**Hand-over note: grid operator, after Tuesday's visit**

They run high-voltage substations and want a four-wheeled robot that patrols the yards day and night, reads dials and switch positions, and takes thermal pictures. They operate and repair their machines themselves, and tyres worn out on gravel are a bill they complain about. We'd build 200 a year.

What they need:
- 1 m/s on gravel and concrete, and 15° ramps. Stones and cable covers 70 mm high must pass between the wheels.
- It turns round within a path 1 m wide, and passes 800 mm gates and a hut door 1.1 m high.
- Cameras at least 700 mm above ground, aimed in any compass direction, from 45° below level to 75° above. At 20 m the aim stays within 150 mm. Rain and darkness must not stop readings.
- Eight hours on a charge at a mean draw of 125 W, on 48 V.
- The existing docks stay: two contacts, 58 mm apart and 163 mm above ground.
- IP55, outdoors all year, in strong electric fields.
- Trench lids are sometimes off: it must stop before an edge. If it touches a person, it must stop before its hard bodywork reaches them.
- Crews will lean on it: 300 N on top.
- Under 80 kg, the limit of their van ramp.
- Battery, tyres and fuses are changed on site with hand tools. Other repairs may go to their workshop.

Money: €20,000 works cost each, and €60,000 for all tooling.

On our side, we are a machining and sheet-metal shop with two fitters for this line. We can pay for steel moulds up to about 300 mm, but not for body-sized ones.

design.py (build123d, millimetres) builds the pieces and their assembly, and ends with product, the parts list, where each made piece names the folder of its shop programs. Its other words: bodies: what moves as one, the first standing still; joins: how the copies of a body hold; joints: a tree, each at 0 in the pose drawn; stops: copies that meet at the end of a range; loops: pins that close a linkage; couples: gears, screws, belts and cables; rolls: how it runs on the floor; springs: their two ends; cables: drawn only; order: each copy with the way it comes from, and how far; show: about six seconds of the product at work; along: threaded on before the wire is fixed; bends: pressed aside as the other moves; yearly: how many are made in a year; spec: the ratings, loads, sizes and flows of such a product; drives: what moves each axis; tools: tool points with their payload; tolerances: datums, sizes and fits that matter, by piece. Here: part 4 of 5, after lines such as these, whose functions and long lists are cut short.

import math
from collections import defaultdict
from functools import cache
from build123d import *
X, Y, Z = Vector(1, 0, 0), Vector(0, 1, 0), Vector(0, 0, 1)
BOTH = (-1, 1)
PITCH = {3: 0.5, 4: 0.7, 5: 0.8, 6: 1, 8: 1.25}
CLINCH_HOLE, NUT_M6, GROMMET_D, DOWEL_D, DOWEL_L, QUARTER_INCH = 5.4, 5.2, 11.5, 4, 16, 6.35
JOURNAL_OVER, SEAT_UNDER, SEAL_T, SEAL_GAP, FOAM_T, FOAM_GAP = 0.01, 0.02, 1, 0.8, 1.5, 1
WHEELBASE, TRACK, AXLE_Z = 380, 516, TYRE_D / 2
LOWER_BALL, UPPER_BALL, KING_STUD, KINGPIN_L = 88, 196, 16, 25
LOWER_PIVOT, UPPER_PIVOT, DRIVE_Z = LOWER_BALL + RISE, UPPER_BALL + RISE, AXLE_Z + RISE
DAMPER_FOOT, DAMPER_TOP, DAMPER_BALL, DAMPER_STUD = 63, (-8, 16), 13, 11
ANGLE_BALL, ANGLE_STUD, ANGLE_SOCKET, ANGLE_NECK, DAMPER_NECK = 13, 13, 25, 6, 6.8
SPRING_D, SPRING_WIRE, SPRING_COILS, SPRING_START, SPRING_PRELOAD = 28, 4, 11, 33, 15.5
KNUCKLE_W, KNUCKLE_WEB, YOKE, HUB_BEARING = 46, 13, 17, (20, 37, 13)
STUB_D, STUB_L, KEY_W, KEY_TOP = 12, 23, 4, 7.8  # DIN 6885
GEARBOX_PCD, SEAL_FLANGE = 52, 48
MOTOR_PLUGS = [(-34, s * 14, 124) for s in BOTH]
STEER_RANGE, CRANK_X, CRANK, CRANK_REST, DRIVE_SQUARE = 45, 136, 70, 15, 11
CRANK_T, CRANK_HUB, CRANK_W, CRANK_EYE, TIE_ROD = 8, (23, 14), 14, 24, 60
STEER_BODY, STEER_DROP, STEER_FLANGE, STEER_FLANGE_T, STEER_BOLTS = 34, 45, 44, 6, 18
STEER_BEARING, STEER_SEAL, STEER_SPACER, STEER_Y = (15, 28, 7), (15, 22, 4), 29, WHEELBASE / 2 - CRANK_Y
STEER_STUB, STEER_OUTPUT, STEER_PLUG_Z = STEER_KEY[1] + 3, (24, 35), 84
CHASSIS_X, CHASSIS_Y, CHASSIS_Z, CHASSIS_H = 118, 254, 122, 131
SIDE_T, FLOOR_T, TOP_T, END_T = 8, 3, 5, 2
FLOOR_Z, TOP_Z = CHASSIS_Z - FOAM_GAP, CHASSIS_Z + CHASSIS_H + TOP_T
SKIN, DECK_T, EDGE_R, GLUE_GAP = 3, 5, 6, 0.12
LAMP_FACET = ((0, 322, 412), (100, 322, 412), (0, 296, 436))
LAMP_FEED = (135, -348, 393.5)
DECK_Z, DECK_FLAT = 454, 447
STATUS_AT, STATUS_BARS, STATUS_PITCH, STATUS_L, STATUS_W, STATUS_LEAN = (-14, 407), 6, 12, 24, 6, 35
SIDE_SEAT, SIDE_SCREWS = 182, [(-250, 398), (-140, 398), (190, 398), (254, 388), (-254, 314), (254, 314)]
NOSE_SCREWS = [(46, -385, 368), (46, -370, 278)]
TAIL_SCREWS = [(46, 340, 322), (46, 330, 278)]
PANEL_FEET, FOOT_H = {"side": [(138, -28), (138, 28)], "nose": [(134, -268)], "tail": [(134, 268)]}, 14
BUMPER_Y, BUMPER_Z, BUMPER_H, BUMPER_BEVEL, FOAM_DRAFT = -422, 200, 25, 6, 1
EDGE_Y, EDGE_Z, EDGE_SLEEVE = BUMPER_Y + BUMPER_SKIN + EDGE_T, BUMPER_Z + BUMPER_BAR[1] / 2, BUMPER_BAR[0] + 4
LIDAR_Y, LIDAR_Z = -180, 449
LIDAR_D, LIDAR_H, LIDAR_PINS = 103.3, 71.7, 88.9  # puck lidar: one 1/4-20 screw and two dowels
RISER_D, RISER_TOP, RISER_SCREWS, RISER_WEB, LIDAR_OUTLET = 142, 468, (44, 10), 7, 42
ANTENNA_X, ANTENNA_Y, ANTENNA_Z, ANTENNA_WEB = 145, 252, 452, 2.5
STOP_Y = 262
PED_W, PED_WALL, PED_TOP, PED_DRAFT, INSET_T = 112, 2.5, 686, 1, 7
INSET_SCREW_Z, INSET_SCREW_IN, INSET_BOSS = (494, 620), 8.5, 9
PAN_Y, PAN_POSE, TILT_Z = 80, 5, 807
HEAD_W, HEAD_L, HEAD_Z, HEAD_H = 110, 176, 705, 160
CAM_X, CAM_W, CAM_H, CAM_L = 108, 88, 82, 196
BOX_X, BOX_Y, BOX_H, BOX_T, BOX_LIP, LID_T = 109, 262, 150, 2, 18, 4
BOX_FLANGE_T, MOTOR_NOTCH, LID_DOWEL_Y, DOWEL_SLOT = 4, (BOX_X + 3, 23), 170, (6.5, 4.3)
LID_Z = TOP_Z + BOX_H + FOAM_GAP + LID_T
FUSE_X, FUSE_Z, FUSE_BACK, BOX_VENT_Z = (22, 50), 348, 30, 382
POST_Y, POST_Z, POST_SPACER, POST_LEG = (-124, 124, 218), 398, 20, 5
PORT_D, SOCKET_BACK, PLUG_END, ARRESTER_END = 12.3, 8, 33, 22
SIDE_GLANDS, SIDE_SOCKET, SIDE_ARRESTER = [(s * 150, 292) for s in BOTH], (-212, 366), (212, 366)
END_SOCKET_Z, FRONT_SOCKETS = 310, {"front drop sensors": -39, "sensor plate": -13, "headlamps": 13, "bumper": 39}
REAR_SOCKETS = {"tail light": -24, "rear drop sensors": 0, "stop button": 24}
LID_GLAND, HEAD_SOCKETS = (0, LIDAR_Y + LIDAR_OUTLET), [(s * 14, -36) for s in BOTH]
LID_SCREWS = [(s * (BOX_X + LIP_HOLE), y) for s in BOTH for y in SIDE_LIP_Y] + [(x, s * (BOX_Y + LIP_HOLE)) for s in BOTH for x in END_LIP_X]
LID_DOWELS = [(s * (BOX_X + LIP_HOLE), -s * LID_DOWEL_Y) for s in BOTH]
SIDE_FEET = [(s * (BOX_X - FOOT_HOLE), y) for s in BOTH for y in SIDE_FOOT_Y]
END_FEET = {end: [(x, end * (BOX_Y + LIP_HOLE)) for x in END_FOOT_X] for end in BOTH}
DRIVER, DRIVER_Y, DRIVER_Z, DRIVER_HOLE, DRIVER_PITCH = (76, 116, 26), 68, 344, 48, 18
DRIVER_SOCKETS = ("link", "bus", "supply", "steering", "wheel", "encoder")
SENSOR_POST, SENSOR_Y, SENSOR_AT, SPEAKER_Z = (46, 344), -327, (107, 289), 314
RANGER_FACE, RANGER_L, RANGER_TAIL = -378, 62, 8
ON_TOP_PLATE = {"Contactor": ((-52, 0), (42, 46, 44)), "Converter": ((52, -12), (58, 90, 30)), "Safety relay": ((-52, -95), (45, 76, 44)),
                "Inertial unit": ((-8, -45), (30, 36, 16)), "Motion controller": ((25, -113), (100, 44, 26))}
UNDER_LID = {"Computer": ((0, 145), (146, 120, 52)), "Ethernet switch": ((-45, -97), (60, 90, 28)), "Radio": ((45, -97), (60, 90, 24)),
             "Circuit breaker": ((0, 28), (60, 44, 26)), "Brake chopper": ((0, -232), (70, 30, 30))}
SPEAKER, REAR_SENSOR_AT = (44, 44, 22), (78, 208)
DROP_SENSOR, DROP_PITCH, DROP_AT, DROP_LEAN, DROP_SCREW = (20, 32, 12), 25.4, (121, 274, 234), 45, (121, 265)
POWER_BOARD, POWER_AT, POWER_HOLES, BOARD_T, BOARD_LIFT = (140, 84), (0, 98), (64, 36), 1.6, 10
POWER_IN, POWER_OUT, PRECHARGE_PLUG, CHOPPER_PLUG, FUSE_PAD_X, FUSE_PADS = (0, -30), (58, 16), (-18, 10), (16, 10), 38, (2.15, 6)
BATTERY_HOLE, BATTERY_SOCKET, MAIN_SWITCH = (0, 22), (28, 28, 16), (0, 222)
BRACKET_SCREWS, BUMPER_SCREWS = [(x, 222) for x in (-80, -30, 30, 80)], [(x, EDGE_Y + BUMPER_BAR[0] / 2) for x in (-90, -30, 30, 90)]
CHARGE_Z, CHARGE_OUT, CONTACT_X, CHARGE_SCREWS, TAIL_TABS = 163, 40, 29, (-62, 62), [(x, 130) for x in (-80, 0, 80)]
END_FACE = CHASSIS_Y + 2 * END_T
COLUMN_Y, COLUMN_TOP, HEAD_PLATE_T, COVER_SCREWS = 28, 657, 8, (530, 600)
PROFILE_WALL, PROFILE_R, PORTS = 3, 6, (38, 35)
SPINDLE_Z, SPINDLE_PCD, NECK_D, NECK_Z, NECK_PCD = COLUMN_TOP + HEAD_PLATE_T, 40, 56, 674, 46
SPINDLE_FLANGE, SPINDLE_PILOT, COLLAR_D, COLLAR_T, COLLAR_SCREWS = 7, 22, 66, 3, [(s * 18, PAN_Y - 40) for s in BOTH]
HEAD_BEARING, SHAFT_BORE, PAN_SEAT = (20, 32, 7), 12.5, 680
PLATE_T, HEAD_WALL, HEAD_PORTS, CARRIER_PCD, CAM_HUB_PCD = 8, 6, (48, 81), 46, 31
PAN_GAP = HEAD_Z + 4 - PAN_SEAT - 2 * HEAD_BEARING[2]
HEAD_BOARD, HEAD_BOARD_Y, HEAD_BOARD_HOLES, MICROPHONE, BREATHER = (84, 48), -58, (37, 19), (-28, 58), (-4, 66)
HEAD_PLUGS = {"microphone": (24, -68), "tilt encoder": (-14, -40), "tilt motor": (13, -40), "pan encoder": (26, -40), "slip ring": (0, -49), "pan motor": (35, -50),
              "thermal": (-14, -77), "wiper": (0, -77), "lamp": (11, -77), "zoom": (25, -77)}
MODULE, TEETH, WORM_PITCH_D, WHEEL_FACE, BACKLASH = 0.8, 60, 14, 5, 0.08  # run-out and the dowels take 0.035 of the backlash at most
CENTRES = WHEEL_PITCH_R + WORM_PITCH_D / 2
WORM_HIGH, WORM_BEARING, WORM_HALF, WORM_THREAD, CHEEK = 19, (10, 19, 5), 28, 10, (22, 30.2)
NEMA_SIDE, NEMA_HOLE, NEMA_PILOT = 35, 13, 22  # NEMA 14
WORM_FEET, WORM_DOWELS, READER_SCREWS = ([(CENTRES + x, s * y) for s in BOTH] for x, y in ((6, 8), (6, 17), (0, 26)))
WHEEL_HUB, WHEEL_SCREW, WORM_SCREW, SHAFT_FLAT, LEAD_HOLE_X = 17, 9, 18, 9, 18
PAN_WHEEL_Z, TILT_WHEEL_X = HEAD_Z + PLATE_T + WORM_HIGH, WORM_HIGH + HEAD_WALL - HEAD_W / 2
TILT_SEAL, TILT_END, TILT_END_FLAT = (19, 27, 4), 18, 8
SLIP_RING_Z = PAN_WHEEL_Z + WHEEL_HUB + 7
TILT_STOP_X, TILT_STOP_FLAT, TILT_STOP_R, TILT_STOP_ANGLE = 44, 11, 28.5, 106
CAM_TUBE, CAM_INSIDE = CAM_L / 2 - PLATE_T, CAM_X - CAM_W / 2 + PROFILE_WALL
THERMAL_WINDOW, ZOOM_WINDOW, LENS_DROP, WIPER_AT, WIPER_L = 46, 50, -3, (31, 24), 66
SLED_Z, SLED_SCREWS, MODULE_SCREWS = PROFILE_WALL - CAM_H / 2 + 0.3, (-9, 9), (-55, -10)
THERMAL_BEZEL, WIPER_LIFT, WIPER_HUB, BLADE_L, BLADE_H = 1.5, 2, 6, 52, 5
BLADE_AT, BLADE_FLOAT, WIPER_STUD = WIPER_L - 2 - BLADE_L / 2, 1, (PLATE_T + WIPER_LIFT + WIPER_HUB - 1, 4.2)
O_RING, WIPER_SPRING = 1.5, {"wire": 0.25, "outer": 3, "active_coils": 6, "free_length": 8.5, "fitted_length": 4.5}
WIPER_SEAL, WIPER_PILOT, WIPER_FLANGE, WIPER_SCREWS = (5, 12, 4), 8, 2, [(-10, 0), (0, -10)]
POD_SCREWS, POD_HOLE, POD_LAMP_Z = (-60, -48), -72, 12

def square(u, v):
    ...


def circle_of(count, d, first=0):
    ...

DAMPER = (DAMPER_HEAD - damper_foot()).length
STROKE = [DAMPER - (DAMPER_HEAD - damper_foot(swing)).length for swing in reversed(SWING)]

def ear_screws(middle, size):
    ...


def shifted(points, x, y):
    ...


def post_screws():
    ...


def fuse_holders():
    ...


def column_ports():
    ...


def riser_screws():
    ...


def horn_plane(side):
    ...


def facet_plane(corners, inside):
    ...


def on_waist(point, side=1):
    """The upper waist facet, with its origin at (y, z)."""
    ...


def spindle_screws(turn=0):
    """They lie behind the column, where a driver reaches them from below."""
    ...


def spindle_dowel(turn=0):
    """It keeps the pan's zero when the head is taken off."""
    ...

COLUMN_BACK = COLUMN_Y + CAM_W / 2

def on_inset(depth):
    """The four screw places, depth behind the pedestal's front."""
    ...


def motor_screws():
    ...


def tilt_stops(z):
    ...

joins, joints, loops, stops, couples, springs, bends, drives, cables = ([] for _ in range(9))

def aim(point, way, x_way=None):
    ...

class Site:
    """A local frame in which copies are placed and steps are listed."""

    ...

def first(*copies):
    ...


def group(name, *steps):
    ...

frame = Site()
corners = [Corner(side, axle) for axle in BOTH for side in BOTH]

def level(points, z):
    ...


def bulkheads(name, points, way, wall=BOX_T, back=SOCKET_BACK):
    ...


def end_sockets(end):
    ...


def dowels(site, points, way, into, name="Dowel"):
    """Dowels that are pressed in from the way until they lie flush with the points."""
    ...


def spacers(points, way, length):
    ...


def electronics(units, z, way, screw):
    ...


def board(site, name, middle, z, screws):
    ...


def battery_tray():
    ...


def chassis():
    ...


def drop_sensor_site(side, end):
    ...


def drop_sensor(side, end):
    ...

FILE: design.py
def equipment_box():
    """The box is wired before its lid goes on. What is fitted later plugs into sealed sockets on its outside, and the drives' and the converter's fuses lie behind the tail panel.
    Two dowels bring the lid, with the lidar and the mast, back to its place. Box and chassis breathe through a membrane vent above the fuses."""
    top, fittings = TOP_Z + BOX_H, []
    flange = frame.put("Box flange", Pos(0, 0, top - BOX_FLANGE_T))
    sides = [frame.put(name, Rot(0, 0, 90 - 90 * side) * Pos(BOX_X, 0, 0)) for side, name in zip(BOTH, ("Right wall", "Left wall"))]
    ends = [frame.put(name, Rot(0, 0, 90 * end) * Pos(BOX_Y, 0, 0)) for end, name in zip(BOTH, ("Front wall", "Rear wall"))]
    joins.extend([[wall, flange, "weld"] for wall in sides + ends] + [[side, end, "weld"] for side in sides for end in ends])
    for side in BOTH:
        x, way = side * BOX_X, side * X
        fittings += [
            *bulkheads("Cable gland", [(x, *p) for p in SIDE_GLANDS], way), *bulkheads("Panel socket", [(x, *SIDE_SOCKET)], way), *bulkheads("Surge arrester", [(x, *SIDE_ARRESTER)], way),
            *spacers([(x, *p) for p in SIDE_SCREWS], way, SIDE_SEAT - SKIN - BOX_X), *spacers([(x, *p) for p in post_screws()], way, POST_SPACER),
            frame.step([frame.put("Servo driver", aim((x - side * BOX_T, s * DRIVER_Y, DRIVER_Z), -way, Z)) for s in BOTH], -way),
            frame.fit("Button screw M4x10", [(x, a * DRIVER_Y + b * DRIVER_HOLE, DRIVER_Z) for a, b in square(1, 1)], way)]
    for end, seats in zip(BOTH, (NOSE_SCREWS + [(SENSOR_POST[0], SENSOR_Y - SKIN, SENSOR_POST[1])], TAIL_SCREWS)):
        fittings += [*bulkheads("Panel socket", end_sockets(end), end * Y),
                     *(step for x, out, z in seats for step in spacers([(s * x, end * BOX_Y, z) for s in BOTH], end * Y, abs(out) - SKIN - BOX_Y))]
    box = group("box", first(flange), frame.fit("Clinch nut", level(LID_SCREWS, top - BOX_FLANGE_T), -Z, travel=6, join=(flange, "press")),
                frame.step(sides, -Z), frame.step(ends, -Z, BOX_H), dowels(frame, level(LID_DOWELS, LID_Z + 2), Z, flange), *fittings,
                *bulkheads("Fuse holder", [(x, BOX_Y, z) for x, z in fuse_holders()], Y, back=FUSE_BACK), *bulkheads("Box vent", [(0, BOX_Y, BOX_VENT_Z)], Y))
    under, lidar, riser = LID_Z - LID_T, Vector(0, LIDAR_Y, LIDAR_Z), frame.put("Lidar riser", Pos(0, LIDAR_Y, LID_Z))
    round_pin, diamond_pin = level(shifted(circle_of(2, LIDAR_PINS), 0, LIDAR_Y), LIDAR_Z + 5)
    return [*electronics(ON_TOP_PLATE | {"Battery socket": (BATTERY_HOLE, BATTERY_SOCKET)}, TOP_Z, Z, "Button screw M4x8"), *board(frame, "Power board", POWER_AT, TOP_Z, POWER_HOLES),
            box, frame.step("@box", Z, 160), frame.fit("Button screw M4x8", level(SIDE_FEET, TOP_Z + BOX_T), Z, travel=160),
            *({"put": [frame.put("Button screw M4x8", Pos(*p, TOP_Z + BOX_T)) for p in feet], "path": [[0, 0, 12], [0, 130 * end, 0]]} for end, feet in END_FEET.items()),
            frame.step(frame.put("Lid gasket", Pos(0, 0, under - (FOAM_GAP + FOAM_T) / 2)), Z), frame.fit("Lid shim", level(LID_SCREWS, under - FOAM_GAP), Z),
            group("lid", first(frame.put("Box lid", Pos(0, 0, under))),
                  *bulkheads("Cable gland", [(*LID_GLAND, LID_Z)], Z, LID_T), *bulkheads("Panel socket", level(HEAD_SOCKETS, LID_Z), Z, LID_T),
                  frame.step(frame.put("Column", aim((0, COLUMN_Y, (LID_Z + COLUMN_TOP) / 2), Z, Y)), Z), frame.fit("Cap screw M4x16", level(column_ports(), under), -Z),
                  group("lidar", first(riser), dowels(frame, [round_pin], Z, riser), dowels(frame, [diamond_pin], Z, riser, "Diamond pin"),
                        frame.step(frame.put("Lidar", Pos(lidar)), Z), frame.fit("Lidar screw", [lidar - Z * RISER_WEB], -Z, travel=50)),
                  frame.step("@lidar", Z), frame.fit("Button screw M4x12", level(riser_screws(), under), -Z),
                  *electronics(UNDER_LID, under, -Z, "Button screw M4x6")),
            frame.step("@lid", Z, 70), frame.fit("Button screw M4x12", level(LID_SCREWS, LID_Z), Z)]


def panel_feet(kind, panel, way, sides=BOTH):
    steps = []
    for side in sides:
        foot = glued(frame.put(f"{'Left' if side > 0 else 'Right'} {kind} foot"), panel)
        inserts = frame.fit("Insert M4", [(side * x, y, TOP_Z) for x, y in PANEL_FEET[kind]], -Z, join=(foot, "press"))
        steps += [group(foot, first(foot), inserts), frame.step("@" + foot, way, 70)]
    return steps


def foot_screws(kind, sides=BOTH):
    return frame.fit("Button screw M4x10", [(s * x, y, TOP_Z - TOP_T) for x, y in PANEL_FEET[kind] for s in sides], -Z)


def side_panel(side, hand):
    panel, back = frame.put(f"{hand} panel"), on_waist(STATUS_AT, side).offset(-2 * SKIN)
    lens = glued(frame.put(f"{hand} status lens"), panel)
    return [group(panel, first(panel), *panel_feet("side", panel, -side * X, [side]), frame.step(lens, -side * X, 60),
                  frame.step(glued(frame.put("LED module", Location(back)), lens), -back.z_dir, 60)),
            frame.fit("Cable plug", [(side * BOX_X, *SIDE_SOCKET)], side * X, travel=12),
            frame.step("@" + panel, side * X, 80), frame.fit("Black screw M4x10", [(side * SIDE_SEAT, *p) for p in SIDE_SCREWS], side * X), foot_screws("side", [side])]


def bodywork():
    bumper, bar, deck, nose, tail = (frame.put(name) for name in ("Bumper", "Bumper bar", "Deck", "Nose panel", "Tail panel"))
    edge = glued(frame.put("Contact edge", Pos(0, EDGE_Y, EDGE_Z)), glued(bar, bumper))
    horns = [glued(frame.put("Bumper horn", Location(horn_plane(s))), bumper) for s in BOTH]
    lamp = facet_plane(LAMP_FACET, (0, 0, 0))
    lens, light = (glued(frame.put(name, aim(LAMP_FACET[0], lamp.z_dir, -X)), tail) for name in ("Tail lens", "Tail light"))
    headlamps = [glued(frame.put(name), nose) for name in ("Right headlamp", "Left headlamp")]
    antennas = [Vector(s * ANTENNA_X, ANTENNA_Y, ANTENNA_Z) for s in BOTH]
    feet = [glued(frame.put("Antenna foot", aim(p, Z, X * p.X)), deck) for p in antennas]
    sensors = [Vector(s * SENSOR_AT[0], SENSOR_Y, SENSOR_AT[1]) for s in BOTH]
    posts = [glued(frame.put("Deck post", aim((s * (BOX_X + POST_SPACER), y, 0), Z, s * X)), deck) for s in BOTH for y in POST_Y]
    return [
        *(frame.fit("Cable plug", end_sockets(end), end * Y, travel=12) for end in BOTH),
        group("sensor plate", first(frame.put("Sensor plate", Pos(0, SENSOR_Y, 0))),
              frame.fit("Clinch nut", [(x, SENSOR_Y, SPEAKER_Z) for _, x in ear_screws((0, 0), SPEAKER)], Y, travel=6, join=("Sensor plate-1", "press")),
              frame.fit("Front ranger", [(p.X, RANGER_FACE, p.Z) for p in sensors], -Y), frame.fit("Sensor nut", [p - Y * 3 for p in sensors], -Y, travel=55),
              frame.fit("Sensor nut", sensors, Y), frame.step(frame.put("Speaker", aim((0, SENSOR_Y - 3, SPEAKER_Z), -Y, Z)), -Y),
              frame.fit("Button screw M4x8", [(x, SENSOR_Y - 5, SPEAKER_Z) for _, x in ear_screws((0, 0), SPEAKER)], -Y)),
        frame.step("@sensor plate", -Y, 100), frame.fit("Button screw M4x10", [(s * SENSOR_POST[0], SENSOR_Y - 3, SENSOR_POST[1]) for s in BOTH], -Y),
        group("deck", first(deck), frame.step(posts, -Z), frame.step(feet, Z), frame.step([frame.put("Antenna socket", aim(p, Z, X)) for p in antennas], -Z),
              frame.fit("Antenna nut", antennas, Z), frame.fit("Antenna", antennas, Z), frame.fit("Lidar collar", [(0, LIDAR_Y, DECK_Z)], Z, join=(deck, "glue")),
              frame.fit("Stop button", [(0, STOP_Y, DECK_Z)], Z, travel=40), frame.fit("Switch nut", [(0, STOP_Y, DECK_Z - DECK_T)], -Z)),
        frame.step("@deck", Z, 280),
        *(frame.fit("Button screw M4x12", [(s * (BOX_X + POST_SPACER + POST_LEG), *p) for p in post_screws()], s * X) for s in BOTH),
        *side_panel(1, "Left"), *side_panel(-1, "Right"),
        group("nose", first(nose), *({"put": [h], "path": [[0, 0, -4.5], [-40 * s, 130, -10]]} for s, h in zip(BOTH, headlamps)),
              *(frame.step(glued(frame.put("LED module", aim((s * LAMP_FEED[0], *LAMP_FEED[1:]), -Y)), h), Y, 80) for s, h in zip(BOTH, headlamps)),
              *panel_feet("nose", nose, Y)),
        frame.step("@nose", -Y, 150), frame.fit("Black screw M4x10", [(s * x, y, z) for x, y, z in NOSE_SCREWS for s in BOTH], -Y), foot_screws("nose"),
        group("bumper", first(bar), frame.step(edge, -Y), frame.step(bumper, Z), frame.step(horns, Z)),
        frame.step("@bumper", -Y, 110), frame.fit("Button screw M4x12", level(BUMPER_SCREWS, BUMPER_Z - 3), -Z),
        group("tail", first(tail), frame.step(lens, lamp.z_dir), frame.step(light, -lamp.z_dir), *panel_feet("tail", tail, -Y)),
        frame.step("@tail", Y, 90), frame.fit("Black screw M4x10", [(s * x, y, z) for x, y, z in TAIL_SCREWS for s in BOTH], Y), foot_screws("tail")]


def glued(copy, onto):
    joins.append([copy, onto, "glue"])
    return copy


def sealed(copy, *onto):
    joins.extend([copy, other, "glue"] for other in onto)  # sealant in a screwed seam, which carries no load
    return copy


def pedestal():
    """The head is built on the bench, screwed on from below and plugged in; the covers follow."""
    cover, plate = frame.put("Pedestal cover"), frame.put("Head plate", Pos(0, 0, COLUMN_TOP))
    blocks = [glued(frame.put("Screw block", aim(p, -Y, X * p.X)), cover) for p in on_inset(INSET_BOSS)]
    inserts = frame.fit("Insert M3", on_inset(INSET_BOSS), -Y)
    joins.extend([*pair, "press"] for pair in zip(inserts["put"], blocks))
    return [group("head plate", first(plate), dowels(frame, level(shifted(spindle_dowel(), 0, PAN_Y), SPINDLE_Z + 6), Z, plate)),
            frame.step("@head plate", Z), frame.fit("Button screw M4x20", level(column_ports(), SPINDLE_Z), Z),
            frame.step(frame.put("Neck collar"), Z), frame.fit("Button screw M4x20", level(COLLAR_SCREWS, SPINDLE_Z + 13), Z),
            pan_axis(), head.step("@head", Z), frame.fit("Cap screw M4x16", level(shifted(spindle_screws(), 0, PAN_Y), COLUMN_TOP), -Z),
            frame.fit("Cable plug", level(HEAD_SOCKETS, LID_Z), Z, travel=50),
            group("pedestal cover", first(cover), frame.step(blocks, -Y), inserts), {"put": ["@pedestal cover"], "path": [[0, 165, 0], [0, 0, 24], [0, 30, 0]]},
            frame.fit("Black screw M3x6", [(0, COLUMN_BACK + PED_WALL, z) for z in COVER_SCREWS], Y),
            {"put": [frame.put("Pedestal inset")], "path": [[0, -22, 0], [0, -23, 16], [130, 0, 0]]}, frame.fit("Black screw M3x8", on_inset(INSET_BOSS - 3), -Y)]


head = Site(Pos(0, PAN_Y, 0) * Rot(0, 0, PAN_POSE), "head")
pan_set = Site(head.place * Pos(0, 0, PAN_WHEEL_Z), "head")
tilt_set = Site(head.place * aim((TILT_WHEEL_X, 0, TILT_Z), X, -Z), "head")


def worm_wheel(site, name, body, turn=0):
    wheel = site.put("Worm wheel", Rot(0, 0, turn), body)
    return group(name, first(wheel), site.fit("Encoder ring", [(0, 0, WHEEL_HUB - 3.2)], Z, body, join=(wheel, "glue")))


def worm_unit(site, axis, wheel, ratio, speed):
    """Two dowels set its distance from the wheel. The teeth run in a clinging synthetic worm-gear grease, inside the sealed head."""
    body, middle = f"{axis} worm", Vector(CENTRES, 0, 0)
    bracket, worm = site.put("Worm bracket", Pos(middle)), site.put("Worm", aim(middle, Y, X), body)
    far, near = (site.bearing("Worm bearing", aim(middle + Y * y, Y), "head", body) for y in (-WORM_HALF, WORM_HALF - WORM_BEARING[2]))
    motor = [site.put(name, aim(middle + Y * CHEEK[1], -Y, X), on) for name, on in (("Head motor", "head"), ("Head motor shaft", body))]
    joins.extend([[far[1], worm, "press"], [near[1], worm, "press"]])
    site.joint(body, "hinge", "head", body, middle, Y)
    couples.append({"follows": body, "drive": axis, "ratio": ratio, "between": [worm, wheel]})
    drives.append({"joint": axis, "by": motor, "rated": 3, "peak": 4, "speed": speed})
    return group(body, first(bracket), site.step(far, Y, 70), site.step(worm, Y, 70), site.step(near, Y),
                 site.fit("Worm shim", [middle + Y * WORM_HALF], Y), site.step(motor, Y),
                 site.fit("Cap screw M3x12", [middle + Vector(x, CHEEK[0], z) for x, z in motor_screws()], -Y, travel=70),
                 site.fit("Set screw M3x4", [middle + Vector(0, WORM_SCREW, 6)], Z, body),
                 site.step(site.put("Encoder head", Pos(0, 0, NEMA_SIDE / 2)), Z), site.fit("Button screw M3x6", level(READER_SCREWS, NEMA_SIDE / 2 + 2.5), Z))


def pan_axis():
    floor, top, rim = HEAD_Z + PLATE_T, PAN_WHEEL_Z + WHEEL_HUB, HEAD_Z + HEAD_H - PLATE_T
    spindle, neck = head.put("Pan spindle", Pos(0, 0, SPINDLE_Z), "frame"), head.put("Neck", Pos(0, 0, NECK_Z))
    base, gap = head.put("Head base", aim((0, 0, floor), -Z, X)), (0, 0, PAN_SEAT + HEAD_BEARING[2])
    low, high = (head.bearing("Head bearing", Pos(0, 0, z), "head", "frame") for z in (PAN_SEAT, PAN_SEAT + HEAD_BEARING[2] + PAN_GAP))
    joins.extend([rings[1], spindle, "press"] for rings in (low, high))
    slip_ring = [glued(head.put("Slip ring", Pos(0, 0, SLIP_RING_Z), "frame"), spindle), head.put("Slip ring rotor", Pos(0, 0, SLIP_RING_Z), "slip ring")]
    head.joint("pan", "hinge", "frame", "head", (0, 0, HEAD_Z), Z, range=[-180 - PAN_POSE, 180 - PAN_POSE])
    head.joint("slip ring", "hinge", "frame", "slip ring", (0, 0, SLIP_RING_Z), Z)
    couples.append({"follows": "slip ring", "drive": "pan", "ratio": 1, "cable": True})  # its own leads turn the rotor
    return group(
        "head", first(spindle), group("neck", first(neck), head.fit("Pan seal", [(0, 0, NECK_Z + 1.5)], Z, travel=40, join=(neck, "press"))), head.step("@neck", Z, 90),
        head.step(low, Z, 80), head.fit("Inner spacer", [gap], Z, "frame", 80), head.fit("Neck spacer", [gap], Z, travel=80), head.step(high, Z, 60),
        head.step(base, Z, 60), head.fit("Button screw M4x12", level(circle_of(4, NECK_PCD, 45), floor - 2.5), Z),
        head.fit("Microphone", [(*MICROPHONE, HEAD_Z)], -Z), head.fit("Breather", [(*BREATHER, HEAD_Z)], -Z),
        head.fit("Wheel spacer", [(0, 0, HEAD_Z + 4)], Z, "frame", 50),
        worm_wheel(pan_set, "pan wheel", "frame"), head.step("@pan wheel", Z, 50), head.fit("Lock nut", [(0, 0, top)], Z, "frame"),
        pan_set.fit("Set screw M4x6", [(0, -SHAFT_FLAT - 6, WHEEL_SCREW)], -Y, "frame"), head.step(slip_ring, Z),
        worm_unit(pan_set, "pan", "Worm wheel-1", TEETH, 60), head.step("@pan worm", X),
        dowels(head, level(WORM_DOWELS, HEAD_Z), -Z, base), head.fit("Button screw M4x16", level(WORM_FEET, HEAD_Z), -Z),
        *board(head, "Head board", (0, HEAD_BOARD_Y), floor, HEAD_BOARD_HOLES),
        tilt_axis(), head.step("@head shell", Z, 60), head.fit("Cap screw M4x16", level(square(*HEAD_PORTS), HEAD_Z + 4.2), -Z),
        *camera(-1, "Thermal", "Germanium window", 0, THERMAL_BEZEL), *camera(1, "Zoom", "Glass window", LENS_DROP, 0),
        head.gasket("Head gasket", (0, 0, rim), Z), head.step(head.put("Head lid", Pos(0, 0, rim + SEAL_GAP)), Z),
        head.fit("Cap screw M4x16", level(square(*HEAD_PORTS), rim + SEAL_GAP + PLATE_T - 4.2), Z))


def tilt_axis():
    """A sleeve presses each bearing on by its inner ring, through the bore in the shell; the carriers follow. The wheel's set screw faces the open top."""
    shell, bearings, carriers = head.put("Head shell", Pos(0, 0, HEAD_Z + HEAD_H / 2)), [], []
    shaft = head.put("Tilt shaft", aim((0, 0, TILT_Z), X, -Z), "cameras")
    for s in BOTH:
        wall = Vector(s * HEAD_W / 2, 0, TILT_Z)
        carrier = head.put("Tilt carrier", aim(wall, s * X, Z))
        rings = head.bearing("Head bearing", aim(wall - s * X * HEAD_WALL, s * X), "head", "cameras")
        joins.append([rings[1], shaft, "press"])
        bearings.append(head.step(rings, s * X))
        carriers += [group(carrier, first(carrier), head.fit("Tilt seal", [wall + s * X * 5.3], -s * X, join=(carrier, "press"))),
                     head.step("@" + carrier, s * X), head.fit("Button screw M3x8", [wall + Vector(3 * s, y, z) for z, y in circle_of(3, CARRIER_PCD)], s * X)]
    head.joint("tilt", "hinge", "head", "cameras", (0, 0, TILT_Z), -X, range=[-90, 90])
    return group("head shell", first(shaft), head.fit("Grommet", [(LEAD_HOLE_X, -11.75, TILT_Z)], -Y, "cameras", join=(shaft, "press")),
                 worm_wheel(tilt_set, "tilt wheel", "cameras", -90), group("bare shell", first(shell), dowels(head, tilt_stops(TILT_Z), X, shell)),
                 head.step(["@bare shell", "@tilt wheel"], -X, 150), tilt_set.fit("Set screw M4x6", [(-SHAFT_FLAT - 6, 0, WHEEL_SCREW)], -X, "cameras"),
                 head.step(tilt_set.put("Tilt shim", Pos(0, 0, -WORM_HIGH), "cameras"), -X), *bearings, *carriers,
                 head.fit("Nut M4", [(TILT_STOP_X, 0, TILT_Z + TILT_STOP_FLAT)], Z, "cameras"), head.fit("Cap screw M4x20", [(TILT_STOP_X, 0, TILT_Z + TILT_STOP_R - 2)], Z, "cameras"),
                 worm_unit(tilt_set, "tilt", "Worm wheel-2", TEETH, 40), head.step("@tilt worm", -Z, 90),
                 dowels(tilt_set, level(WORM_DOWELS, -WORM_HIGH - HEAD_WALL), -Z, shell), tilt_set.fit("Button screw M4x12", level(WORM_FEET, -WORM_HIGH - HEAD_WALL), -Z))


def camera(side, kind, window, drop, bezel):
    site, out = Site(head.place * Pos(side * CAM_X, 0, TILT_Z), "cameras"), side * X
    housing, cap = site.put(f"{kind} housing", aim((0, 0, 0), -Y, X)), site.put(f"{kind} cap", aim((0, -CAM_TUBE, 0), -Y, X))
    wall, hub = out * -CAM_W / 2, out * (CAM_INSIDE + 5 - CAM_X)
    flange = sealed(site.put("Camera hub", aim(hub + out * 5, -out, side * Z)), housing)
    on_housing = [group(flange, first(flange), site.fit("Shaft ring", [hub - out * 4.2], -out)), {"put": ["@" + flange], "path": [site.way(out * 3), site.way(Y * -120)]},
                  site.fit("Button screw M3x8", [wall + Vector(0, y, side * z) for z, y in circle_of(3, CAM_HUB_PCD)], -out)]
    on_cap = [site.fit(window, [(0, bezel - CAM_L / 2, drop)], -Y, join=(cap, "glue"))]
    if side > 0:
        pod, pivot = site.put("Lamp pod", Pos(0, 0, CAM_H / 2)), Vector(WIPER_AT[0], -CAM_TUBE, WIPER_AT[1])
        bush = site.put("Grommet", aim((0, POD_HOLE, CAM_H / 2 - PROFILE_WALL), -Z))
        joins.append([bush, housing, "press"])
        on_housing += [{"put": [bush], "path": [site.way(Z * -12), site.way(Y * -50)]},
                       site.step(pod, Z), site.fit("Button screw M3x8", [(0, y, CAM_H / 2 + 4) for y in POD_SCREWS], Z),
                       site.fit("Spot lamp", [(0, 2 - CAM_L / 2, CAM_H / 2 + POD_LAMP_Z)], -Y, join=(pod, "glue"))]
        motor = [site.put("Wiper motor", aim(pivot, -Y, X)), site.put("Wiper shaft", aim(pivot, -Y, X), "wiper")]
        boss, middle = pivot - Y * (PLATE_T + WIPER_LIFT), pivot - Y * PLATE_T - X * BLADE_AT
        arm, spring, blade = (site.put(f"Wiper {name}", aim(p, -Y, X), body)
                              for name, p, body in (("arm", boss, "wiper"), ("spring", middle - Y * BLADE_H, "wiper"), ("blade", middle, "blade")))
        springs.append({"copy": spring, "from": ["blade", site.point(middle - Y * BLADE_H)], "to": ["wiper", site.point(middle - Y * (BLADE_H + WIPER_SPRING["fitted_length"]))]})
        on_cap += [site.step(motor, Y), site.fit("Button screw M3x6", [pivot + Vector(x, WIPER_FLANGE, z) for x, z in WIPER_SCREWS], Y, travel=40),
                   site.fit("Wiper seal", [pivot - Y * (PLATE_T - WIPER_SEAL[2])], -Y, join=(cap, "press")),
                   group("wiper", first(arm), site.step(spring, Y), site.step(blade, Y)), site.step("@wiper", -Y),
                   site.fit("Nut M3", [boss - Y * WIPER_HUB], -Y, "wiper")]
        site.joint("wiper", "hinge", "cameras", "wiper", pivot, -Y, range=[0, 75])
        site.joint("blade", "slide", "wiper", "blade", middle - Y * BLADE_H, -Y, range=[0, BLADE_FLOAT])
        stops.extend({"joint": "blade", "at": lift, "between": [blade, other]} for lift, other in ((0, cap), (BLADE_FLOAT, arm)))
        drives.append({"joint": "wiper", "by": motor, "rated": 0.1, "peak": 0.2, "speed": 120})
    return [group(housing, first(housing), *on_housing), site.step("@" + housing, out),
            site.fit("Set screw M4x10", [hub - Y * (TILT_END_FLAT + 10)], -Y, travel=90),
            *(site.gasket("Camera gasket", s * Y * (CAM_TUBE - SEAL_GAP), s * Y) for s in BOTH),
            group(f"{kind} sled", first(site.put("Camera sled", Pos(0, 0, SLED_Z))), site.step(site.put(f"{kind} module"), Z),
                  site.fit("Button screw M3x8", [(0, y, SLED_Z + 4) for y in MODULE_SCREWS], -Z), site.step(site.put("Rear cap", aim((0, CAM_TUBE, 0), Y, -X)), Y),
                  site.fit("Button screw M3x16", [(x, CAM_L / 2, SLED_Z + 4) for x in SLED_SCREWS], Y)),
            site.step(f"@{kind} sled", Y, 190), group(cap, first(cap), *on_cap), site.step("@" + cap, -Y),
            *(site.fit("Black cap screw M4x16", [(x, s * (CAM_L / 2 - 4.2), z) for x, z in square(*PORTS)], s * Y) for s in BOTH)]


order = [*chassis(), *(step for c in corners for step in c.suspension() + c.steering() + c.damper() + drop_sensor(c.side, c.axle)),
         *equipment_box(), *bodywork(), *pedestal(), *battery_tray(), *(step for c in corners for step in c.wheel())]

SIDE_PLATES, END_PLATES = ("Side plate-1", "Side plate-2"), ("Front plate-1", "Rear plate-1")
SIDE_WALLS, END_WALLS = ("Left wall-1", "Right wall-1"), ("Front wall-1", "Rear wall-1")
for seam in (("Top plate-1", *SIDE_PLATES, *END_PLATES, *SIDE_WALLS, *END_WALLS), *((plate, *SIDE_PLATES) for plate in END_PLATES),
             ("Side plate-1", "Seal flange-1", "Seal flange-2"), ("Side plate-2", "Seal flange-3", "Seal flange-4"), ("Charge block-1", "Rear plate-1"),
             ("Head base-1", "Neck-1", "Head shell-1"), ("Head shell-1", "Tilt carrier-1", "Tilt carrier-2"), ("Lamp pod-1", "Zoom housing-1")):
    sealed(*seam)


# Cables
#   48 V, 40 A fuse: battery - battery socket - main switch - contactor and, through a 10 A fuse in the rear wall, converter, with a return from the power board and one from the converter.
#   The charging contacts go through the battery socket to the battery's own charge port.
#   Battery data: management board - the socket's signal poles (isolated CAN pair, return, screen) - motion controller: charge, current, cell voltages and temperature.
#   48 V drive rail, 25 A peak: contactor - power board - four 10 A fuses in the rear wall, each on a two-core lead - four dual servo drivers. The brake chopper holds it under 60 V.
#   A relay on the power board charges the rail through 22 ohm, 2.5 A at most, for half a second before the contactor closes.
#   Each driver: wheel motor and its brake (1.5 mm2), wheel encoder, and the steering motor's hybrid cable (power, brake, encoder).
#   24 V, 6 A: converter - circuit breaker - computer, Ethernet switch (which feeds the lidar), radio, motion controller, safety relay and head, each on its own 2 A way.
#   Motion controller: CAN to the drivers, the battery and the inertial unit; outputs for the lamps; 24 V, return and an input for each of four ultrasonic and four drop sensors.
#   Slip ring: the head's 24 V, its motors' 24 V from the safety relay, two returns, RS-485 from the computer, an Ethernet link from the switch to each camera, and earth.
#   Head board: motor 24 V and RS-485 to both steppers, motor 24 V to the wiper, 24 V to the cameras and spot lamp, and 5 V, 0.5 A to both encoders and the microphone.
#   Stop circuit: stop button and contact edge - safety relay - the drivers' safe torque off and brake outputs, contactor, precharge relay and the head's motor 24 V.
#   The relay reads the contactor's mirror contact, and closes only on the motion controller's reset, which mutes the contact edge for a slow move backward.
#   Earth: bonding leads join head base, lid and top plate at bared screw seats; the antenna leads pass arresters in the walls; the tyres are antistatic.
#   Power: 90 W standing and 165 W driving, so 125 W over a patrol; eight hours take 78% of the battery's 1280 Wh.

def lead(d, colour, *runs):
    """A cable along runs of (site, corners), each corner rounded to a little over three diameters."""
    through = []
    for site, corners in runs:
        points = [Vector(p) for p in corners]
        ways = [(b - a).normalized() for a, b in zip(points, points[1:])]
        marks = [(points[0], ways[0])]
        for p, before, after in zip(points[1:], ways, ways[1:]):
            back = 3.2 * d * math.tan(math.radians(before.get_angle(after)) / 2)
            marks += [(p - before * back, before), (p + after * back, after)]
        through += [[site.body, site.point(p), site.way(way)] for p, way in marks + [(points[-1], ways[-1])]]
    cables.append({"d": d, "finish": f"{colour} rubber", "through": through})


def wire(d, colour, start, *corners, end, site=frame):
    lead(d, colour, (site, [*start, *corners, *reversed(end)]))


def plug(point, run):
    return [Vector(point), Vector(point) + run]


def socket(unit, x, z):
    """A socket of an electronic unit, and the height at which its cable turns."""
    (u, v), (_, _, h) = (ON_TOP_PLATE | UNDER_LID)[unit]
    return [(u + x, v, TOP_Z + h if unit in ON_TOP_PLATE else LID_Z - LID_T - h), (u + x, v, z)]


def driver_socket(c, name, run):
    y = DRIVER_Y + DRIVER_PITCH * (DRIVER_SOCKETS.index(name) - (len(DRIVER_SOCKETS) - 1) / 2)
    return plug((c.side * (BOX_X - BOX_T - DRIVER[2]), c.axle * y, DRIVER_Z), X * -c.side * run)


def wall_socket(point, way, run, length=PLUG_END):
    """The end of its plug outside the box or, with a negative run, its back inside."""
    return plug(Vector(point) + way * (length if run > 0 else -SOCKET_BACK), way * run)


def end_socket(name, run):
    end = -1 if name in FRONT_SOCKETS else 1
    return wall_socket(((FRONT_SOCKETS | REAR_SOCKETS)[name], end * BOX_Y, END_SOCKET_Z), end * Y, run)


def earth_lug(unit, end, z):
    """A ring terminal under one of a unit's screws."""
    x, y = ear_screws(*(ON_TOP_PLATE | UNDER_LID)[unit])[end > 0]
    return [(x, y, TOP_Z + 4 if unit in ON_TOP_PLATE else LID_Z - LID_T - 4), (x, y, z)]


def power_socket(x, y, run):
    return plug((POWER_AT[0] + x, POWER_AT[1] + y, TOP_Z + BOARD_LIFT + BOARD_T), Z * run)


def supply_cables():
    def battery(x, y, z):
        return [(BATTERY_HOLE[0] + x, BATTERY_HOLE[1] + y, height) for height in (TOP_Z + BATTERY_SOCKET[2], z)]

    def main_switch(x):
        return plug((x, END_FACE - 24, MAIN_SWITCH[1]), Y * -50)

    wire(5, "red", battery(4, -7, 312), (3, 184, 312), end=main_switch(3))
    wire(5, "red", main_switch(-3), (-3, 184, 322), end=socket("Contactor", 6, 322))
    wire(5, "red", socket("Contactor", 14, 326), end=power_socket(-3.6, POWER_IN[1], 36))
    wire(5, "black", battery(0, 8, 296), end=power_socket(3.6, POWER_IN[1], 30))
    wire(3, "red", socket("Contactor", -1, 334), end=plug((-2, BOX_Y - FUSE_BACK, FUSE_Z), Y * -20))
    wire(3, "red", socket("Converter", -20, 336), (29, 155, 340), end=plug((2, BOX_Y - FUSE_BACK, FUSE_Z), Y * -20))
    wire(4, "black", battery(8, 2, 304), end=socket("Converter", 20, 308))
    wire(3, "violet", battery(10, -10, 300), end=socket("Motion controller", 45, 300))
    wire(3, "red", socket("Contactor", -7, 320), end=power_socket(PRECHARGE_PLUG[0] - 2, PRECHARGE_PLUG[1], 40))
    wire(5, "orange", power_socket(*CHOPPER_PLUG, 80), end=socket("Brake chopper", 16, 350))
    for s, colour, y in ((-1, "black", -7), (1, "red", 0)):
        wire(3.5, colour, plug((s * CONTACT_X, END_FACE + CHARGE_OUT - 14, CHARGE_Z), Y * -52), (s * CONTACT_X, 232, 330), end=battery(-8, y, 330 - y))
    for c in corners:
        s, a = c.side, c.axle
        power, encoder = (Vector(s * (CHASSIS_X - SIDE_T + x), a * (WHEELBASE / 2 + y), DRIVE_Z + z) for x, y, z in MOTOR_PLUGS)
        y, z = SIDE_GLANDS[a > 0]
        wire(5, "orange", power_socket(s * POWER_OUT[0], a * POWER_OUT[1], 36), end=driver_socket(c, "supply", 38))
        wire(5, "red", power_socket(s * FUSE_PAD_X, a * POWER_OUT[1], FUSE_Z - TOP_Z - BOARD_LIFT - BOARD_T), end=plug((s * FUSE_X[a < 0], BOX_Y - FUSE_BACK, FUSE_Z), Y * -20))
        wire(6, "orange", plug(power, Z * 62), end=driver_socket(c, "wheel", 48))
        wire(3.5, "green", plug(encoder, Z * 62), (s * 50, a * 180, DRIVER_Z), end=driver_socket(c, "encoder", 28))
        wire(5, "orange", plug((s * CRANK_X, a * (STEER_Y + 30), TOP_Z + STEER_FLANGE_T + STEER_PLUG_Z), Y * a * 30), (s * 152, y, z), (s * 76, y, z), (s * 42, a * 130, 316),
             end=driver_socket(c, "steering", 36))


def control_cables():
    front_right, front_left, rear_right, rear_left = corners
    for d, colour, start, end in (
            (4, "grey", ("Converter", 0, 330), ("Circuit breaker", 24, 355)), (3.5, "grey", ("Circuit breaker", -24, 355), ("Safety relay", -17, 330)),
            (3.5, "grey", ("Circuit breaker", -16, 358), ("Ethernet switch", -24, 356)), (3.5, "grey", ("Circuit breaker", 8, 355), ("Motion controller", 14, 310)),
            (3.5, "grey", ("Circuit breaker", 16, 360), ("Radio", 0, 360)), (3.5, "grey", ("Circuit breaker", -8, 340), ("Computer", -10, 334)),
            (3, "yellow", ("Safety relay", -12, 324), ("Contactor", -14, 324)), (3, "yellow", ("Safety relay", 18, 322), ("Motion controller", -42, 322)),
            (3, "violet", ("Inertial unit", 0, 298), ("Motion controller", 0, 304)), (4, "blue", ("Ethernet switch", 24, 358), ("Radio", -22, 358)),
            (4, "blue", ("Ethernet switch", -8, 350), ("Motion controller", -35, 315)), (4, "blue", ("Ethernet switch", -16, 334), ("Computer", -60, 334))):
        wire(d, colour, socket(*start), end=socket(*end))
    wire(3, "yellow", socket("Safety relay", 8, 330), end=power_socket(PRECHARGE_PLUG[0] + 2, PRECHARGE_PLUG[1], 55))
    wire(3, "yellow", socket("Safety relay", -7, 324), end=driver_socket(front_right, "bus", 26))
    wire(3, "violet", socket("Motion controller", 28, 306), end=driver_socket(front_left, "bus", 26))
    wire(3, "green", earth_lug("Converter", 1, 310), end=earth_lug("Circuit breaker", 1, 360))
    wire(4, "violet", driver_socket(rear_left, "bus", 26), (0, 41, DRIVER_Z - 6), end=driver_socket(rear_right, "bus", 26))  # CAN and safe torque off
    for front, rear in ((front_left, rear_left), (front_right, rear_right)):
        wire(4, "violet", driver_socket(front, "link", 28), end=driver_socket(rear, "link", 28))

def body_cables():
    lamp, ahead, ranger = facet_plane(LAMP_FACET, (0, 0, 0)), -BOX_Y - PLUG_END - 18, RANGER_FACE + RANGER_L + RANGER_TAIL
    wire(5, "blue", plug((*LID_GLAND, LIDAR_Z - 4), Z * -90), end=socket("Ethernet switch", 0, 355))
    wire(3, "yellow", plug((0, STOP_Y + 10, DECK_Z - 28), Y * 16), (REAR_SOCKETS["stop button"], -ahead, 360), end=end_socket("stop button", 18))
    wire(3, "yellow", [(0, EDGE_Y + EDGE_SLEEVE, EDGE_Z), (0, ahead, EDGE_Z)], end=end_socket("bumper", 18))
    wire(3, "grey", plug((0, SENSOR_Y - 3, SPEAKER_Z), Y * 10), end=end_socket("sensor plate", 10))
    wire(3, "grey", plug(Site(aim(LAMP_FACET[0], lamp.z_dir, -X)).point((-REAR_SOCKETS["tail light"], 8, -SKIN - 3)), lamp.z_dir * -8), end=end_socket("tail light", 18))
    for name, colour, end in (("stop button", "yellow", ("Safety relay", 3, 338)), ("bumper", "yellow", ("Safety relay", -2, 338)), ("tail light", "grey", ("Motion controller", -28, 338)),
                              ("sensor plate", "grey", ("Motion controller", -21, 338)), ("sensor plate", "grey", ("Computer", 20, 338)),
                              ("headlamps", "grey", ("Motion controller", -7, 338)), ("front drop sensors", "grey", ("Motion controller", -14, 338)),
                              ("rear drop sensors", "grey", ("Motion controller", -24.5, 338))):
        back = end_socket(name, -14)
        wire(3, colour, back, back[1] + Z * 28, end=socket(*end))
    for s in BOTH:
        side, status = (s * BOX_X, *SIDE_SOCKET), on_waist(STATUS_AT, s).offset(-2 * SKIN - 14)
        wire(3, "grey", plug((s * SENSOR_AT[0], ranger, SENSOR_AT[1]), Y * 12), (s * 76, ranger + 12, 296), (s * 56, ahead - 5, 300), end=end_socket("sensor plate", 23))
        for end, name in zip(BOTH, ("front drop sensors", "rear drop sensors")):
            back = [drop_sensor_site(s, end).point((-DROP_SENSOR[0] / 2 - run, 0, DROP_SENSOR[2] / 2)) for run in (0, 7)]
            wire(3, "grey", back, (s * 60, *back[1][1:]), (s * 20, -end * ahead, back[1][2]), end=end_socket(name, 18))
        wire(3, "grey", plug((s * LAMP_FEED[0], LAMP_FEED[1] + 14, LAMP_FEED[2]), Y * 20), (s * 62, ahead, 326), end=end_socket("headlamps", 18))
        wire(3, "grey", plug((s * REAR_SENSOR_AT[0], END_FACE - 28, REAR_SENSOR_AT[1]), Y * -11), (s * REAR_SENSOR_AT[0], END_FACE - 39, 326), (s * 36, 200, 326),
             end=socket("Motion controller", 14 + 7 * s, 326))
        wire(3, "grey", plug(status.origin, status.z_dir * -16), (s * 150, -40, 380), (s * 172, -70, side[2]), end=wall_socket(side, s * X, 30))
        wire(3, "grey", wall_socket(side, s * X, -45), end=socket("Motion controller", 38 + 3 * s, 330))
        arrester = (s * BOX_X, *SIDE_ARRESTER)
        wire(3, "black", plug((s * ANTENNA_X, ANTENNA_Y, ANTENNA_Z - 14), Z * -20), end=wall_socket(arrester, s * X, 28, ARRESTER_END))
        wire(3, "black", wall_socket(arrester, s * X, -24), (s * 77, 0, arrester[2]), end=socket("Radio", 12 * s, 364))


def head_cables():
    def head_socket(name, z):
        return [(*HEAD_PLUGS[name], HEAD_Z + PLATE_T + BOARD_LIFT + BOARD_T), (*HEAD_PLUGS[name], z)]

    ethernet, supply = (wall_socket((*p, LID_Z), Z, -45) for p in HEAD_SOCKETS)
    for x in (8, 16):
        wire(4, "blue", socket("Ethernet switch", x, 358), end=ethernet)
    for colour, start in (("grey", socket("Circuit breaker", 0, 360)), ("yellow", socket("Safety relay", 13, 330)), ("violet", socket("Computer", 40, 334)),
                          ("green", earth_lug("Circuit breaker", -1, 360))):
        wire(3, colour, start, end=supply)
    for s, colour, point in zip(BOTH, ("blue", "grey"), level(HEAD_SOCKETS, LID_Z)):  # their plugs are wired once they have passed the spindle
        x, z = s * (CAM_H / 2 + 5), COLUMN_TOP - 18
        wire(4, colour, wall_socket(point, Z, 24), (x, point[1], 480), (x, COLUMN_Y, 500), (x, COLUMN_Y, z), (x, PAN_Y, z), end=[(s * 2.2, PAN_Y, SLIP_RING_Z - 26), (s * 2.2, PAN_Y, z)])
    lead(2, "green", (Site(head.place, "slip ring"), plug((2, 0, SLIP_RING_Z + 6), Z * 2)),
         (head, [*plug((2, 0, SLIP_RING_Z + 12), Z * 10), *level([(HEAD_BOARD_HOLES[0], HEAD_BOARD_Y + HEAD_BOARD_HOLES[1])], 778),
                 (HEAD_BOARD_HOLES[0], HEAD_BOARD_Y + HEAD_BOARD_HOLES[1], HEAD_Z + PLATE_T + BOARD_LIFT + 2 * BOARD_T)]))
    lead(4, "grey", (Site(head.place, "slip ring"), plug((0, 0, SLIP_RING_Z + 6), Z * 2)), (head, plug((0, 0, SLIP_RING_Z + 12), Z * 14) + head_socket("slip ring", 782)[::-1]))
    for name, d, start, z in (("pan motor", 3.5, plug((CENTRES + 11, 65, PAN_WHEEL_Z + NEMA_SIDE / 2), Z * 14), 763),
                              ("pan encoder", 2.5, plug((CENTRES, 0, PAN_WHEEL_Z + NEMA_SIDE / 2 + 7), Z * 10), 766),
                              ("tilt motor", 3.5, plug((TILT_WHEEL_X + NEMA_SIDE / 2, 65, TILT_Z - CENTRES - 8), X * 22), 768),
                              ("tilt encoder", 2.5, plug((TILT_WHEEL_X + NEMA_SIDE / 2 + 5.8, -6, TILT_Z - CENTRES), Y * -33), 745),
                              ("microphone", 2.5, [*plug((*MICROPHONE, HEAD_Z + 12), Z * 36), (-30, -62, 753)], 753)):
        wire(d, "grey", start, end=head_socket(name, z), site=head)
    cameras, turn, roof = Site(head.place * Pos(0, 0, TILT_Z), "cameras"), CAM_INSIDE + 15, CAM_H / 2 - 10
    for name, d, x, y, z, *beyond in (("thermal", 3, -1.7, 0, -1, (23 - CAM_X, 0, -1)), ("zoom", 3, 1.5, 0, -2, (CAM_X - 24, 0, -2)),
                                      ("wiper", 2.5, -0.5, 2, 2, (turn, 2, 2), (turn, 2, roof), (CAM_X + WIPER_AT[0], -20, roof), (CAM_X + WIPER_AT[0], 34 - CAM_TUBE, WIPER_AT[1])),
                                      ("lamp", 2, 2, -2, 2, (turn, -2, 2), (turn, -2, roof), (CAM_X, POD_HOLE, roof), (CAM_X, POD_HOLE, CAM_H / 2 + POD_LAMP_Z),
                                       (CAM_X, 17 - CAM_L / 2, CAM_H / 2 + POD_LAMP_Z))):
        lead(d, "grey", (head, [*head_socket(name, 840), (LEAD_HOLE_X + 2 * x, z - 42, 840 + z), (LEAD_HOLE_X + 2 * x, z - 42, 824)]),
             (cameras, [(LEAD_HOLE_X + x, -20, z), (LEAD_HOLE_X + x, y, z), *beyond]))


supply_cables()
control_cables()
body_cables()
head_cables()

# What each piece is made of, or bought as

ALU, SHEET, EXTRUDED, STAINLESS = "aluminium 6061-T6", "aluminium 5052-H32", "aluminium 6063-T6", "stainless steel 303"
ANODISED, RUSTLESS = "#1e1f21 anodised aluminium", ("stainless steel", "stainless steel 420")
BLACK, GLOSS, GREY, BLUE, SILVER = "#1e1f21 paint", "#2a2a2d paint", "#4a5058 paint", "#0a8fd6 paint", "#d3d7db paint"


def made(material, finish, **more):
    return {"material": material, "finish": finish, **more}


def bought(name, grams, finish="steel", material="steel", **more):
    return {"bought": name, "grams": grams, "finish": finish, "material": material, **more}


def thread(d, start, way, length, male=False, pitch=None):
    return {"male": male, "d": d, "pitch": pitch or PITCH[d], "from": list(Vector(start)), "to": list(Vector(start) + way * length)}


def dowel_holes(points):
    return {"features": [{"at": list(p), "d": DOWEL_D, "size": "H7", "position": 0.02} for p in points]}


def rings(name, kind, **more):
    return {f"{name} {which} ring": {"bought": kind, **more} for which in ("outer", "inner")}


WHEEL_UNIT = "servo gearmotor 48 V 200 W, right-angle planetary gearbox 30:1, hollow output 12, spring brake 0.4 N m, encoder"
STEER_UNIT = "servo gearmotor 48 V 100 W IP65, planetary gearbox 100:1, hollow output 15, brake, absolute encoder"
SHAFT_UNIT = "drive shaft, 105 between two greased and booted Rzeppa constant-velocity joints, 50 degrees, 30 N m, with keyed stubs"
DAMPER_UNIT = f"oil damper 18 x {STROKE[1] - STROKE[0]:.0f} stroke with M6 ends"
KINGPIN_UNIT = "sealed stainless spherical bearing, race 22 x 9, PTFE-lined, with M8 ball stud, swivels 25 degrees each way"
SWIVEL_UNIT = "sealed stainless spherical plain bearing, bore 8, race 22 x 9, with a long, PTFE-lined ball, swivels 25 degrees each way"
HEAD_UNIT = "closed-loop stepper motor NEMA 14, 24 V 0.18 N m, with built-in RS-485 driver"
WIPER_UNIT = "geared DC motor 12 mm, 24 V 1 W, three-wire, self-parking, with a 75 degree sweep and a two-hole flange"
SLIP_UNIT = "capsule slip ring 12.5 mm, 18 ways, 2 A, Ethernet"
BULKHEAD_THREAD, SMA_PITCH = thread(12, (0, 0, 0), -Z, SOCKET_BACK, True, 1.5), 25.4 / 36
MODULE_THREADS = [thread(3, (0, y, SLED_Z + 8), Z, 6) for y in MODULE_SCREWS]
ANGLE_UNIT = "angle ball joint with a 13 mm ball, M6 socket and M8 stud of grade 10.9, swivels 25 degrees each way"
DAMPER_END = "damper ball end with a 13 mm ball, M6 socket and M8 stud of grade 10.9"

pieces = {
    "Side plate": made(ALU, ANODISED),
    "Lower bracket": made(ALU, ANODISED),
    "Upper bracket": made(ALU, "aluminium"),
    "Lower arm": made(ALU, ANODISED),
    "Upper arm": made(ALU, ANODISED),
    "Lower pin": made(STAINLESS, "stainless steel"),
    "Upper pin": made(STAINLESS, "stainless steel"),
    "Knuckle": made("aluminium 7075-T6", ANODISED),
    "Bearing cap": made("stainless steel 304", "stainless steel"),
    "Hub": made("aluminium 7075-T6", ANODISED),
    "Rim": made("aluminium A356", BLACK),
    "Seal flange": made(ALU, ANODISED),
    "Spring": made("spring steel", BLUE),
    "Spring seat": made(ALU, "aluminium"),
    "Steering arm": made("stainless steel 304", "stainless steel"),
    "Steering housing": made(ALU, ANODISED),
    "Steering spacer": made(ALU, "aluminium"),
    "Steering shaft": made("alloy steel 42CrMo4", "nickel"),
    "Crank": made("aluminium 7075-T6", ANODISED),
    "Tyre": bought("solid antistatic tyre 270 x 80 with a foam core, pressed on a 192 rim", 1550, "#333436 rubber", "rubber NR"),
    "Wheel motor": bought(WHEEL_UNIT, 2250, BLACK, "aluminium", threads=[thread(5, (0, *p), -X, 11) for p in circle_of(4, GEARBOX_PCD, 45)]),
    "Wheel motor output": bought(WHEEL_UNIT, 100),
    "Steering motor": bought(STEER_UNIT, 780, BLACK, "aluminium"),
    "Steering motor output": bought(STEER_UNIT, 70),
    "Steering key": bought("parallel key DIN 6885 A 5 x 5 x 28", 5),
    "Joint bell": bought(SHAFT_UNIT, 85, "zinc steel", threads=[thread(6, (0, 0, YOKE + STUB_L), -Z, 16)]),
    "Joint boot": bought(SHAFT_UNIT, 8, "black rubber", "rubber CR"),
    "Drive shaft": bought(SHAFT_UNIT, 70, "zinc steel"),
    "Bump buffer": bought("polyurethane bump buffer 6 x 16 x 10, 1.5 kN at half its length", 2, "black rubber", "TPU"),
    "Damper body": bought(DAMPER_UNIT, 60, "aluminium", "aluminium", threads=[thread(6, (0, 0, DAMPER - SPRING_START - 3), Z, 21, True)]),
    "Damper rod": bought(DAMPER_UNIT, 22, "chrome", threads=[thread(6, (0, 0, ANGLE_SOCKET - 10), Z, 23, True)]),
    "Kingpin socket": bought(KINGPIN_UNIT, 16, *RUSTLESS),
    "Kingpin stud": bought(KINGPIN_UNIT, 22, *RUSTLESS, threads=[thread(8, (0, 0, KING_STUD), Z, 15, True)]),
    "Angle socket": bought(ANGLE_UNIT, 28, "zinc steel", threads=[thread(6, (0, 0, ANGLE_SOCKET), -Z, 13)]),
    "Angle stud": bought(ANGLE_UNIT, 17, "zinc steel", threads=[thread(8, (0, 0, ANGLE_STUD), Z, 12, True)]),
    "Damper socket": bought(DAMPER_END, 28, "zinc steel", threads=[thread(6, (0, 0, ANGLE_SOCKET), -Z, 13)]),
    "Damper stud": bought(DAMPER_END, 17, "zinc steel", threads=[thread(8, (0, 0, DAMPER_STUD), Z, 12, True)]),
    "Tie rod": {"bought": f"ROD M6x{TIE_ROD}"},
    "Pivot bush": bought("flanged plain bush 8 x 10 x 10", 1, "dark grey plastic", "PA6"),
    "Pin clip": {"bought": "DIN6799 6"},
    "Drive seal": bought("shaft lip seal 25 x 32 x 4", 3, "black rubber", "rubber NBR"),
    "Steering seal": bought("shaft lip seal 15 x 22 x 4", 2, "black rubber", "rubber NBR"),
    "Thick washer": bought("thick washer DIN 6340 M6", 5),
    "Crank washer": bought("large washer ISO 7093 M5", 2),
    "Button screw M5x12": {"bought": "ISO7380 M5x12 with thread lock", "finish": "stainless steel", "material": "stainless steel 304"},  # the crank's end screw
    "Nut M6": {"bought": "ISO4032 M6"},
    "Thin nut M8": {"bought": "ISO4035 M8"},
    **rings("Hub bearing", "sealed double-row angular-contact ball bearing 20 x 37 x 13", grams=25, finish="steel", material="steel"),
    **rings("Steering bearing", "BEARING 6902"),
    **rings("Head bearing", "BEARING 6804"),
    **rings("Worm bearing", "BEARING 6800"),
    "Swivel race": bought(SWIVEL_UNIT, 14, *RUSTLESS),
    "Swivel ball": bought(SWIVEL_UNIT, 14, *RUSTLESS),
    "Race circlip": bought("stainless internal circlip DIN 472 22 x 1", 1.1, *RUSTLESS, flexible=True),
    "Kingpin": bought("shoulder screw ISO 7379 8 x 25, M6", 17, *RUSTLESS, threads=[thread(6, (0, 0, 0), -Z, 11, True)]),

    "Floor plate": made(SHEET, BLACK),
    "Top plate": made(SHEET, BLACK),
    "Front plate": made("mild steel S235", "#6b4a3c paint"),
    "Rear plate": made("mild steel S235", BLACK),
    "Sill": made(ALU, "aluminium"),
    "Battery strap": made(SHEET, "aluminium"),
    "Battery stop": made(SHEET, "aluminium"),
    **{f"{which} wall": made(SHEET, BLACK) for which in ("Left", "Right", "Front", "Rear")},
    "Box flange": made(SHEET, BLACK),
    **{name: made("foam", "black rubber") for name in ("Lid gasket", "Floor gasket", "Battery pad")},  # closed-cell EPDM
    **{f"{which} gasket": made("rubber EPDM", "black rubber") for which in ("Head", "Camera")},
    **{f"{hand} {kind} foot": made("PA12", "black plastic") for hand in ("Left", "Right") for kind in PANEL_FEET},
    "Lid shim": bought("shim ring DIN 988 4 x 8 x 1", 0.3),
    "Floor shim": bought("spacer ring 4.1 x 5.5 x 1", 0.1, *RUSTLESS),
    "Dowel": {"bought": f"ISO2338 {DOWEL_D}x{DOWEL_L}"},
    "Diamond pin": bought(f"diamond dowel pin {DOWEL_D} p6 x {DOWEL_L}, hardened and ground", 1.4, *RUSTLESS),
    "Worm shim": bought("shim ring DIN 988 16 x 22 x 0.2", 0.3),
    "Tilt shim": bought("shim ring 20 x 24 x 0.5", 0.5),
    "Sealing washer": bought("bonded sealing washer M4, 4.5 x 7 x 1", 0.2),
    "Shaft ring": {"bought": "ORING 18x1.5", "material": "rubber NBR"},
    "Box lid": made(SHEET, BLACK),
    "Power board": made("FR4", "green plastic"),
    "Charge block": made("PA12", BLACK),
    "Charge contact": made("brass C360", "nickel"),
    "Tail tab": made("rubber EPDM", "grey rubber"),
    "Bumper bracket": made("mild steel S235", BLACK),
    "Bumper": made("foam", "#4a5058 rubber"),  # polyurethane with a closed skin
    "Bumper bar": made(ALU, "aluminium"),
    "Bumper horn": made("rubber EPDM", "#4a5058 rubber"),
    "Sensor plate": made(SHEET, BLACK),
    "Drop block": made("PA12", "black plastic"),
    "Battery": bought("sealed LiFePO4 battery pack 51.2 V 25 Ah, IP67, with protection board (BMS) and fuel gauge on CAN, thermistor, 40 A fuse under a sealed screw cap, drawer plug and a charge port that is dead off the dock",
                      10500, "#28508c plastic", "aluminium"),
    "Battery socket": bought("floating drawer connector 60 V, four poles of 50 A and four signal poles", 45, "black plastic", "PBT-GF30"),
    "Main switch": bought("main switch 48 V 40 A, 22 mm panel mount, IP65", 45, "black plastic", "PA6", threads=[thread(22, (0, 0, 0), -Z, 10, True, 1)]),
    "Stop button": bought("emergency stop switch, two break contacts 24 V 3 A, 22 mm, IP65", 40, "red plastic", "PA6", threads=[thread(22, (0, 0, 0), -Z, 13, True, 1)]),
    "Switch nut": bought("panel nut M22 x 1", 6, threads=[thread(22, (0, 0, 0), Z, 4, pitch=1)]),
    "Contactor": bought("DC contactor 48 V 50 A, coil 24 V, with mirror contact", 160, "black plastic", "PA6"),
    "Converter": bought("DC-DC converter 48 V to 24 V 150 W, for an outside fuse of 10 A", 260, "aluminium", "aluminium"),
    "Safety relay": bought("configurable two-channel safety relay 24 V 2 W, four outputs, with feedback, reset and muting inputs", 170, "yellow plastic", "PA6"),
    "Circuit breaker": bought("six-way electronic circuit breaker 24 V, 2 A a way, self-resetting", 90, "grey plastic", "PA6"),
    "Brake chopper": bought("brake chopper for a 48 V rail, opens at 60 V, with a 10 ohm resistor", 140, "aluminium", "aluminium"),
    "Inertial unit": bought("inertial measurement unit 24 V 1 W, CAN", 35, "#c0501e paint", "aluminium"),
    "Motion controller": bought("real-time motion controller 24 V 3 W, CAN and Ethernet", 160, "grey paint", "aluminium"),
    "Computer": bought("fanless industrial computer 24 V 25 W, with Ethernet and an isolated RS-485 port", 950, "dark grey paint", "aluminium"),
    "Ethernet switch": bought("eight-port Ethernet switch 24 V 3 W, with a powered port for the lidar", 170, "#28508c paint", "aluminium"),
    "Radio": bought("Wi-Fi bridge 24 V 5 W", 150, "aluminium", "aluminium"),
    "Servo driver": bought("dual servo driver 48 V, 2 x 15 A peak, CAN, with safe torque off and brake outputs", 280, BLACK, "aluminium",
                           threads=[thread(4, (0, s * DRIVER_HOLE, 0), Z, 10) for s in BOTH]),
    "Speaker": bought("sealed speaker 8 ohm 3 W", 50, "black plastic", "ABS"),
    "Ultrasonic sensor": bought("ultrasonic sensor M18, 24 V 0.5 W", 35, "black plastic", "PBT-GF30", threads=[thread(18, (0, 0, 0), -Z, 20, True, 1)]),
    "Front ranger": bought("ultrasonic sensor M18 x 70, 24 V 0.5 W, IP67", 40, "black plastic", "PBT-GF30", threads=[thread(18, (0, 0, 0), -Z, RANGER_L, True, 1)]),
    "Drop sensor": bought("laser time-of-flight range sensor 24 V 0.5 W, IP67", 20, "black plastic", "PC"),
    "Sensor nut": bought("panel nut M18 x 1", 5, threads=[thread(18, (0, 0, 0), Z, 4, pitch=1)]),
    "Contact edge": bought("safety contact edge 12 x 25 x 210, 24 V, trips at 2 mm, with 12 mm of overtravel", 45, "#3c4046 rubber", "rubber EPDM"),
    "Cable gland": {"bought": "GLAND M12", "finish": "nickel"},
    "Panel socket": bought("sealed panel connector M12, eight keyed poles, IP67", 12, "nickel", "brass", threads=[BULKHEAD_THREAD, thread(12, (0, 0, 4), Z, 8, True, 1)]),
    "Cable plug": bought("cable connector M12, eight keyed poles, IP67", 10, "black plastic", "PA6", threads=[thread(12, (0, 0, 4.5), Z, 8, pitch=1)]),
    "Surge arrester": bought("sealed coaxial surge arrester, M12 bulkhead, SMA, IP67", 25, "nickel", "brass", threads=[BULKHEAD_THREAD]),
    "Fuse holder": bought("panel fuse holder M12, IP67, with a 5 x 20 fuse of 10 A, 125 V DC", 10, "black plastic", "PBT-GF30", threads=[BULKHEAD_THREAD]),
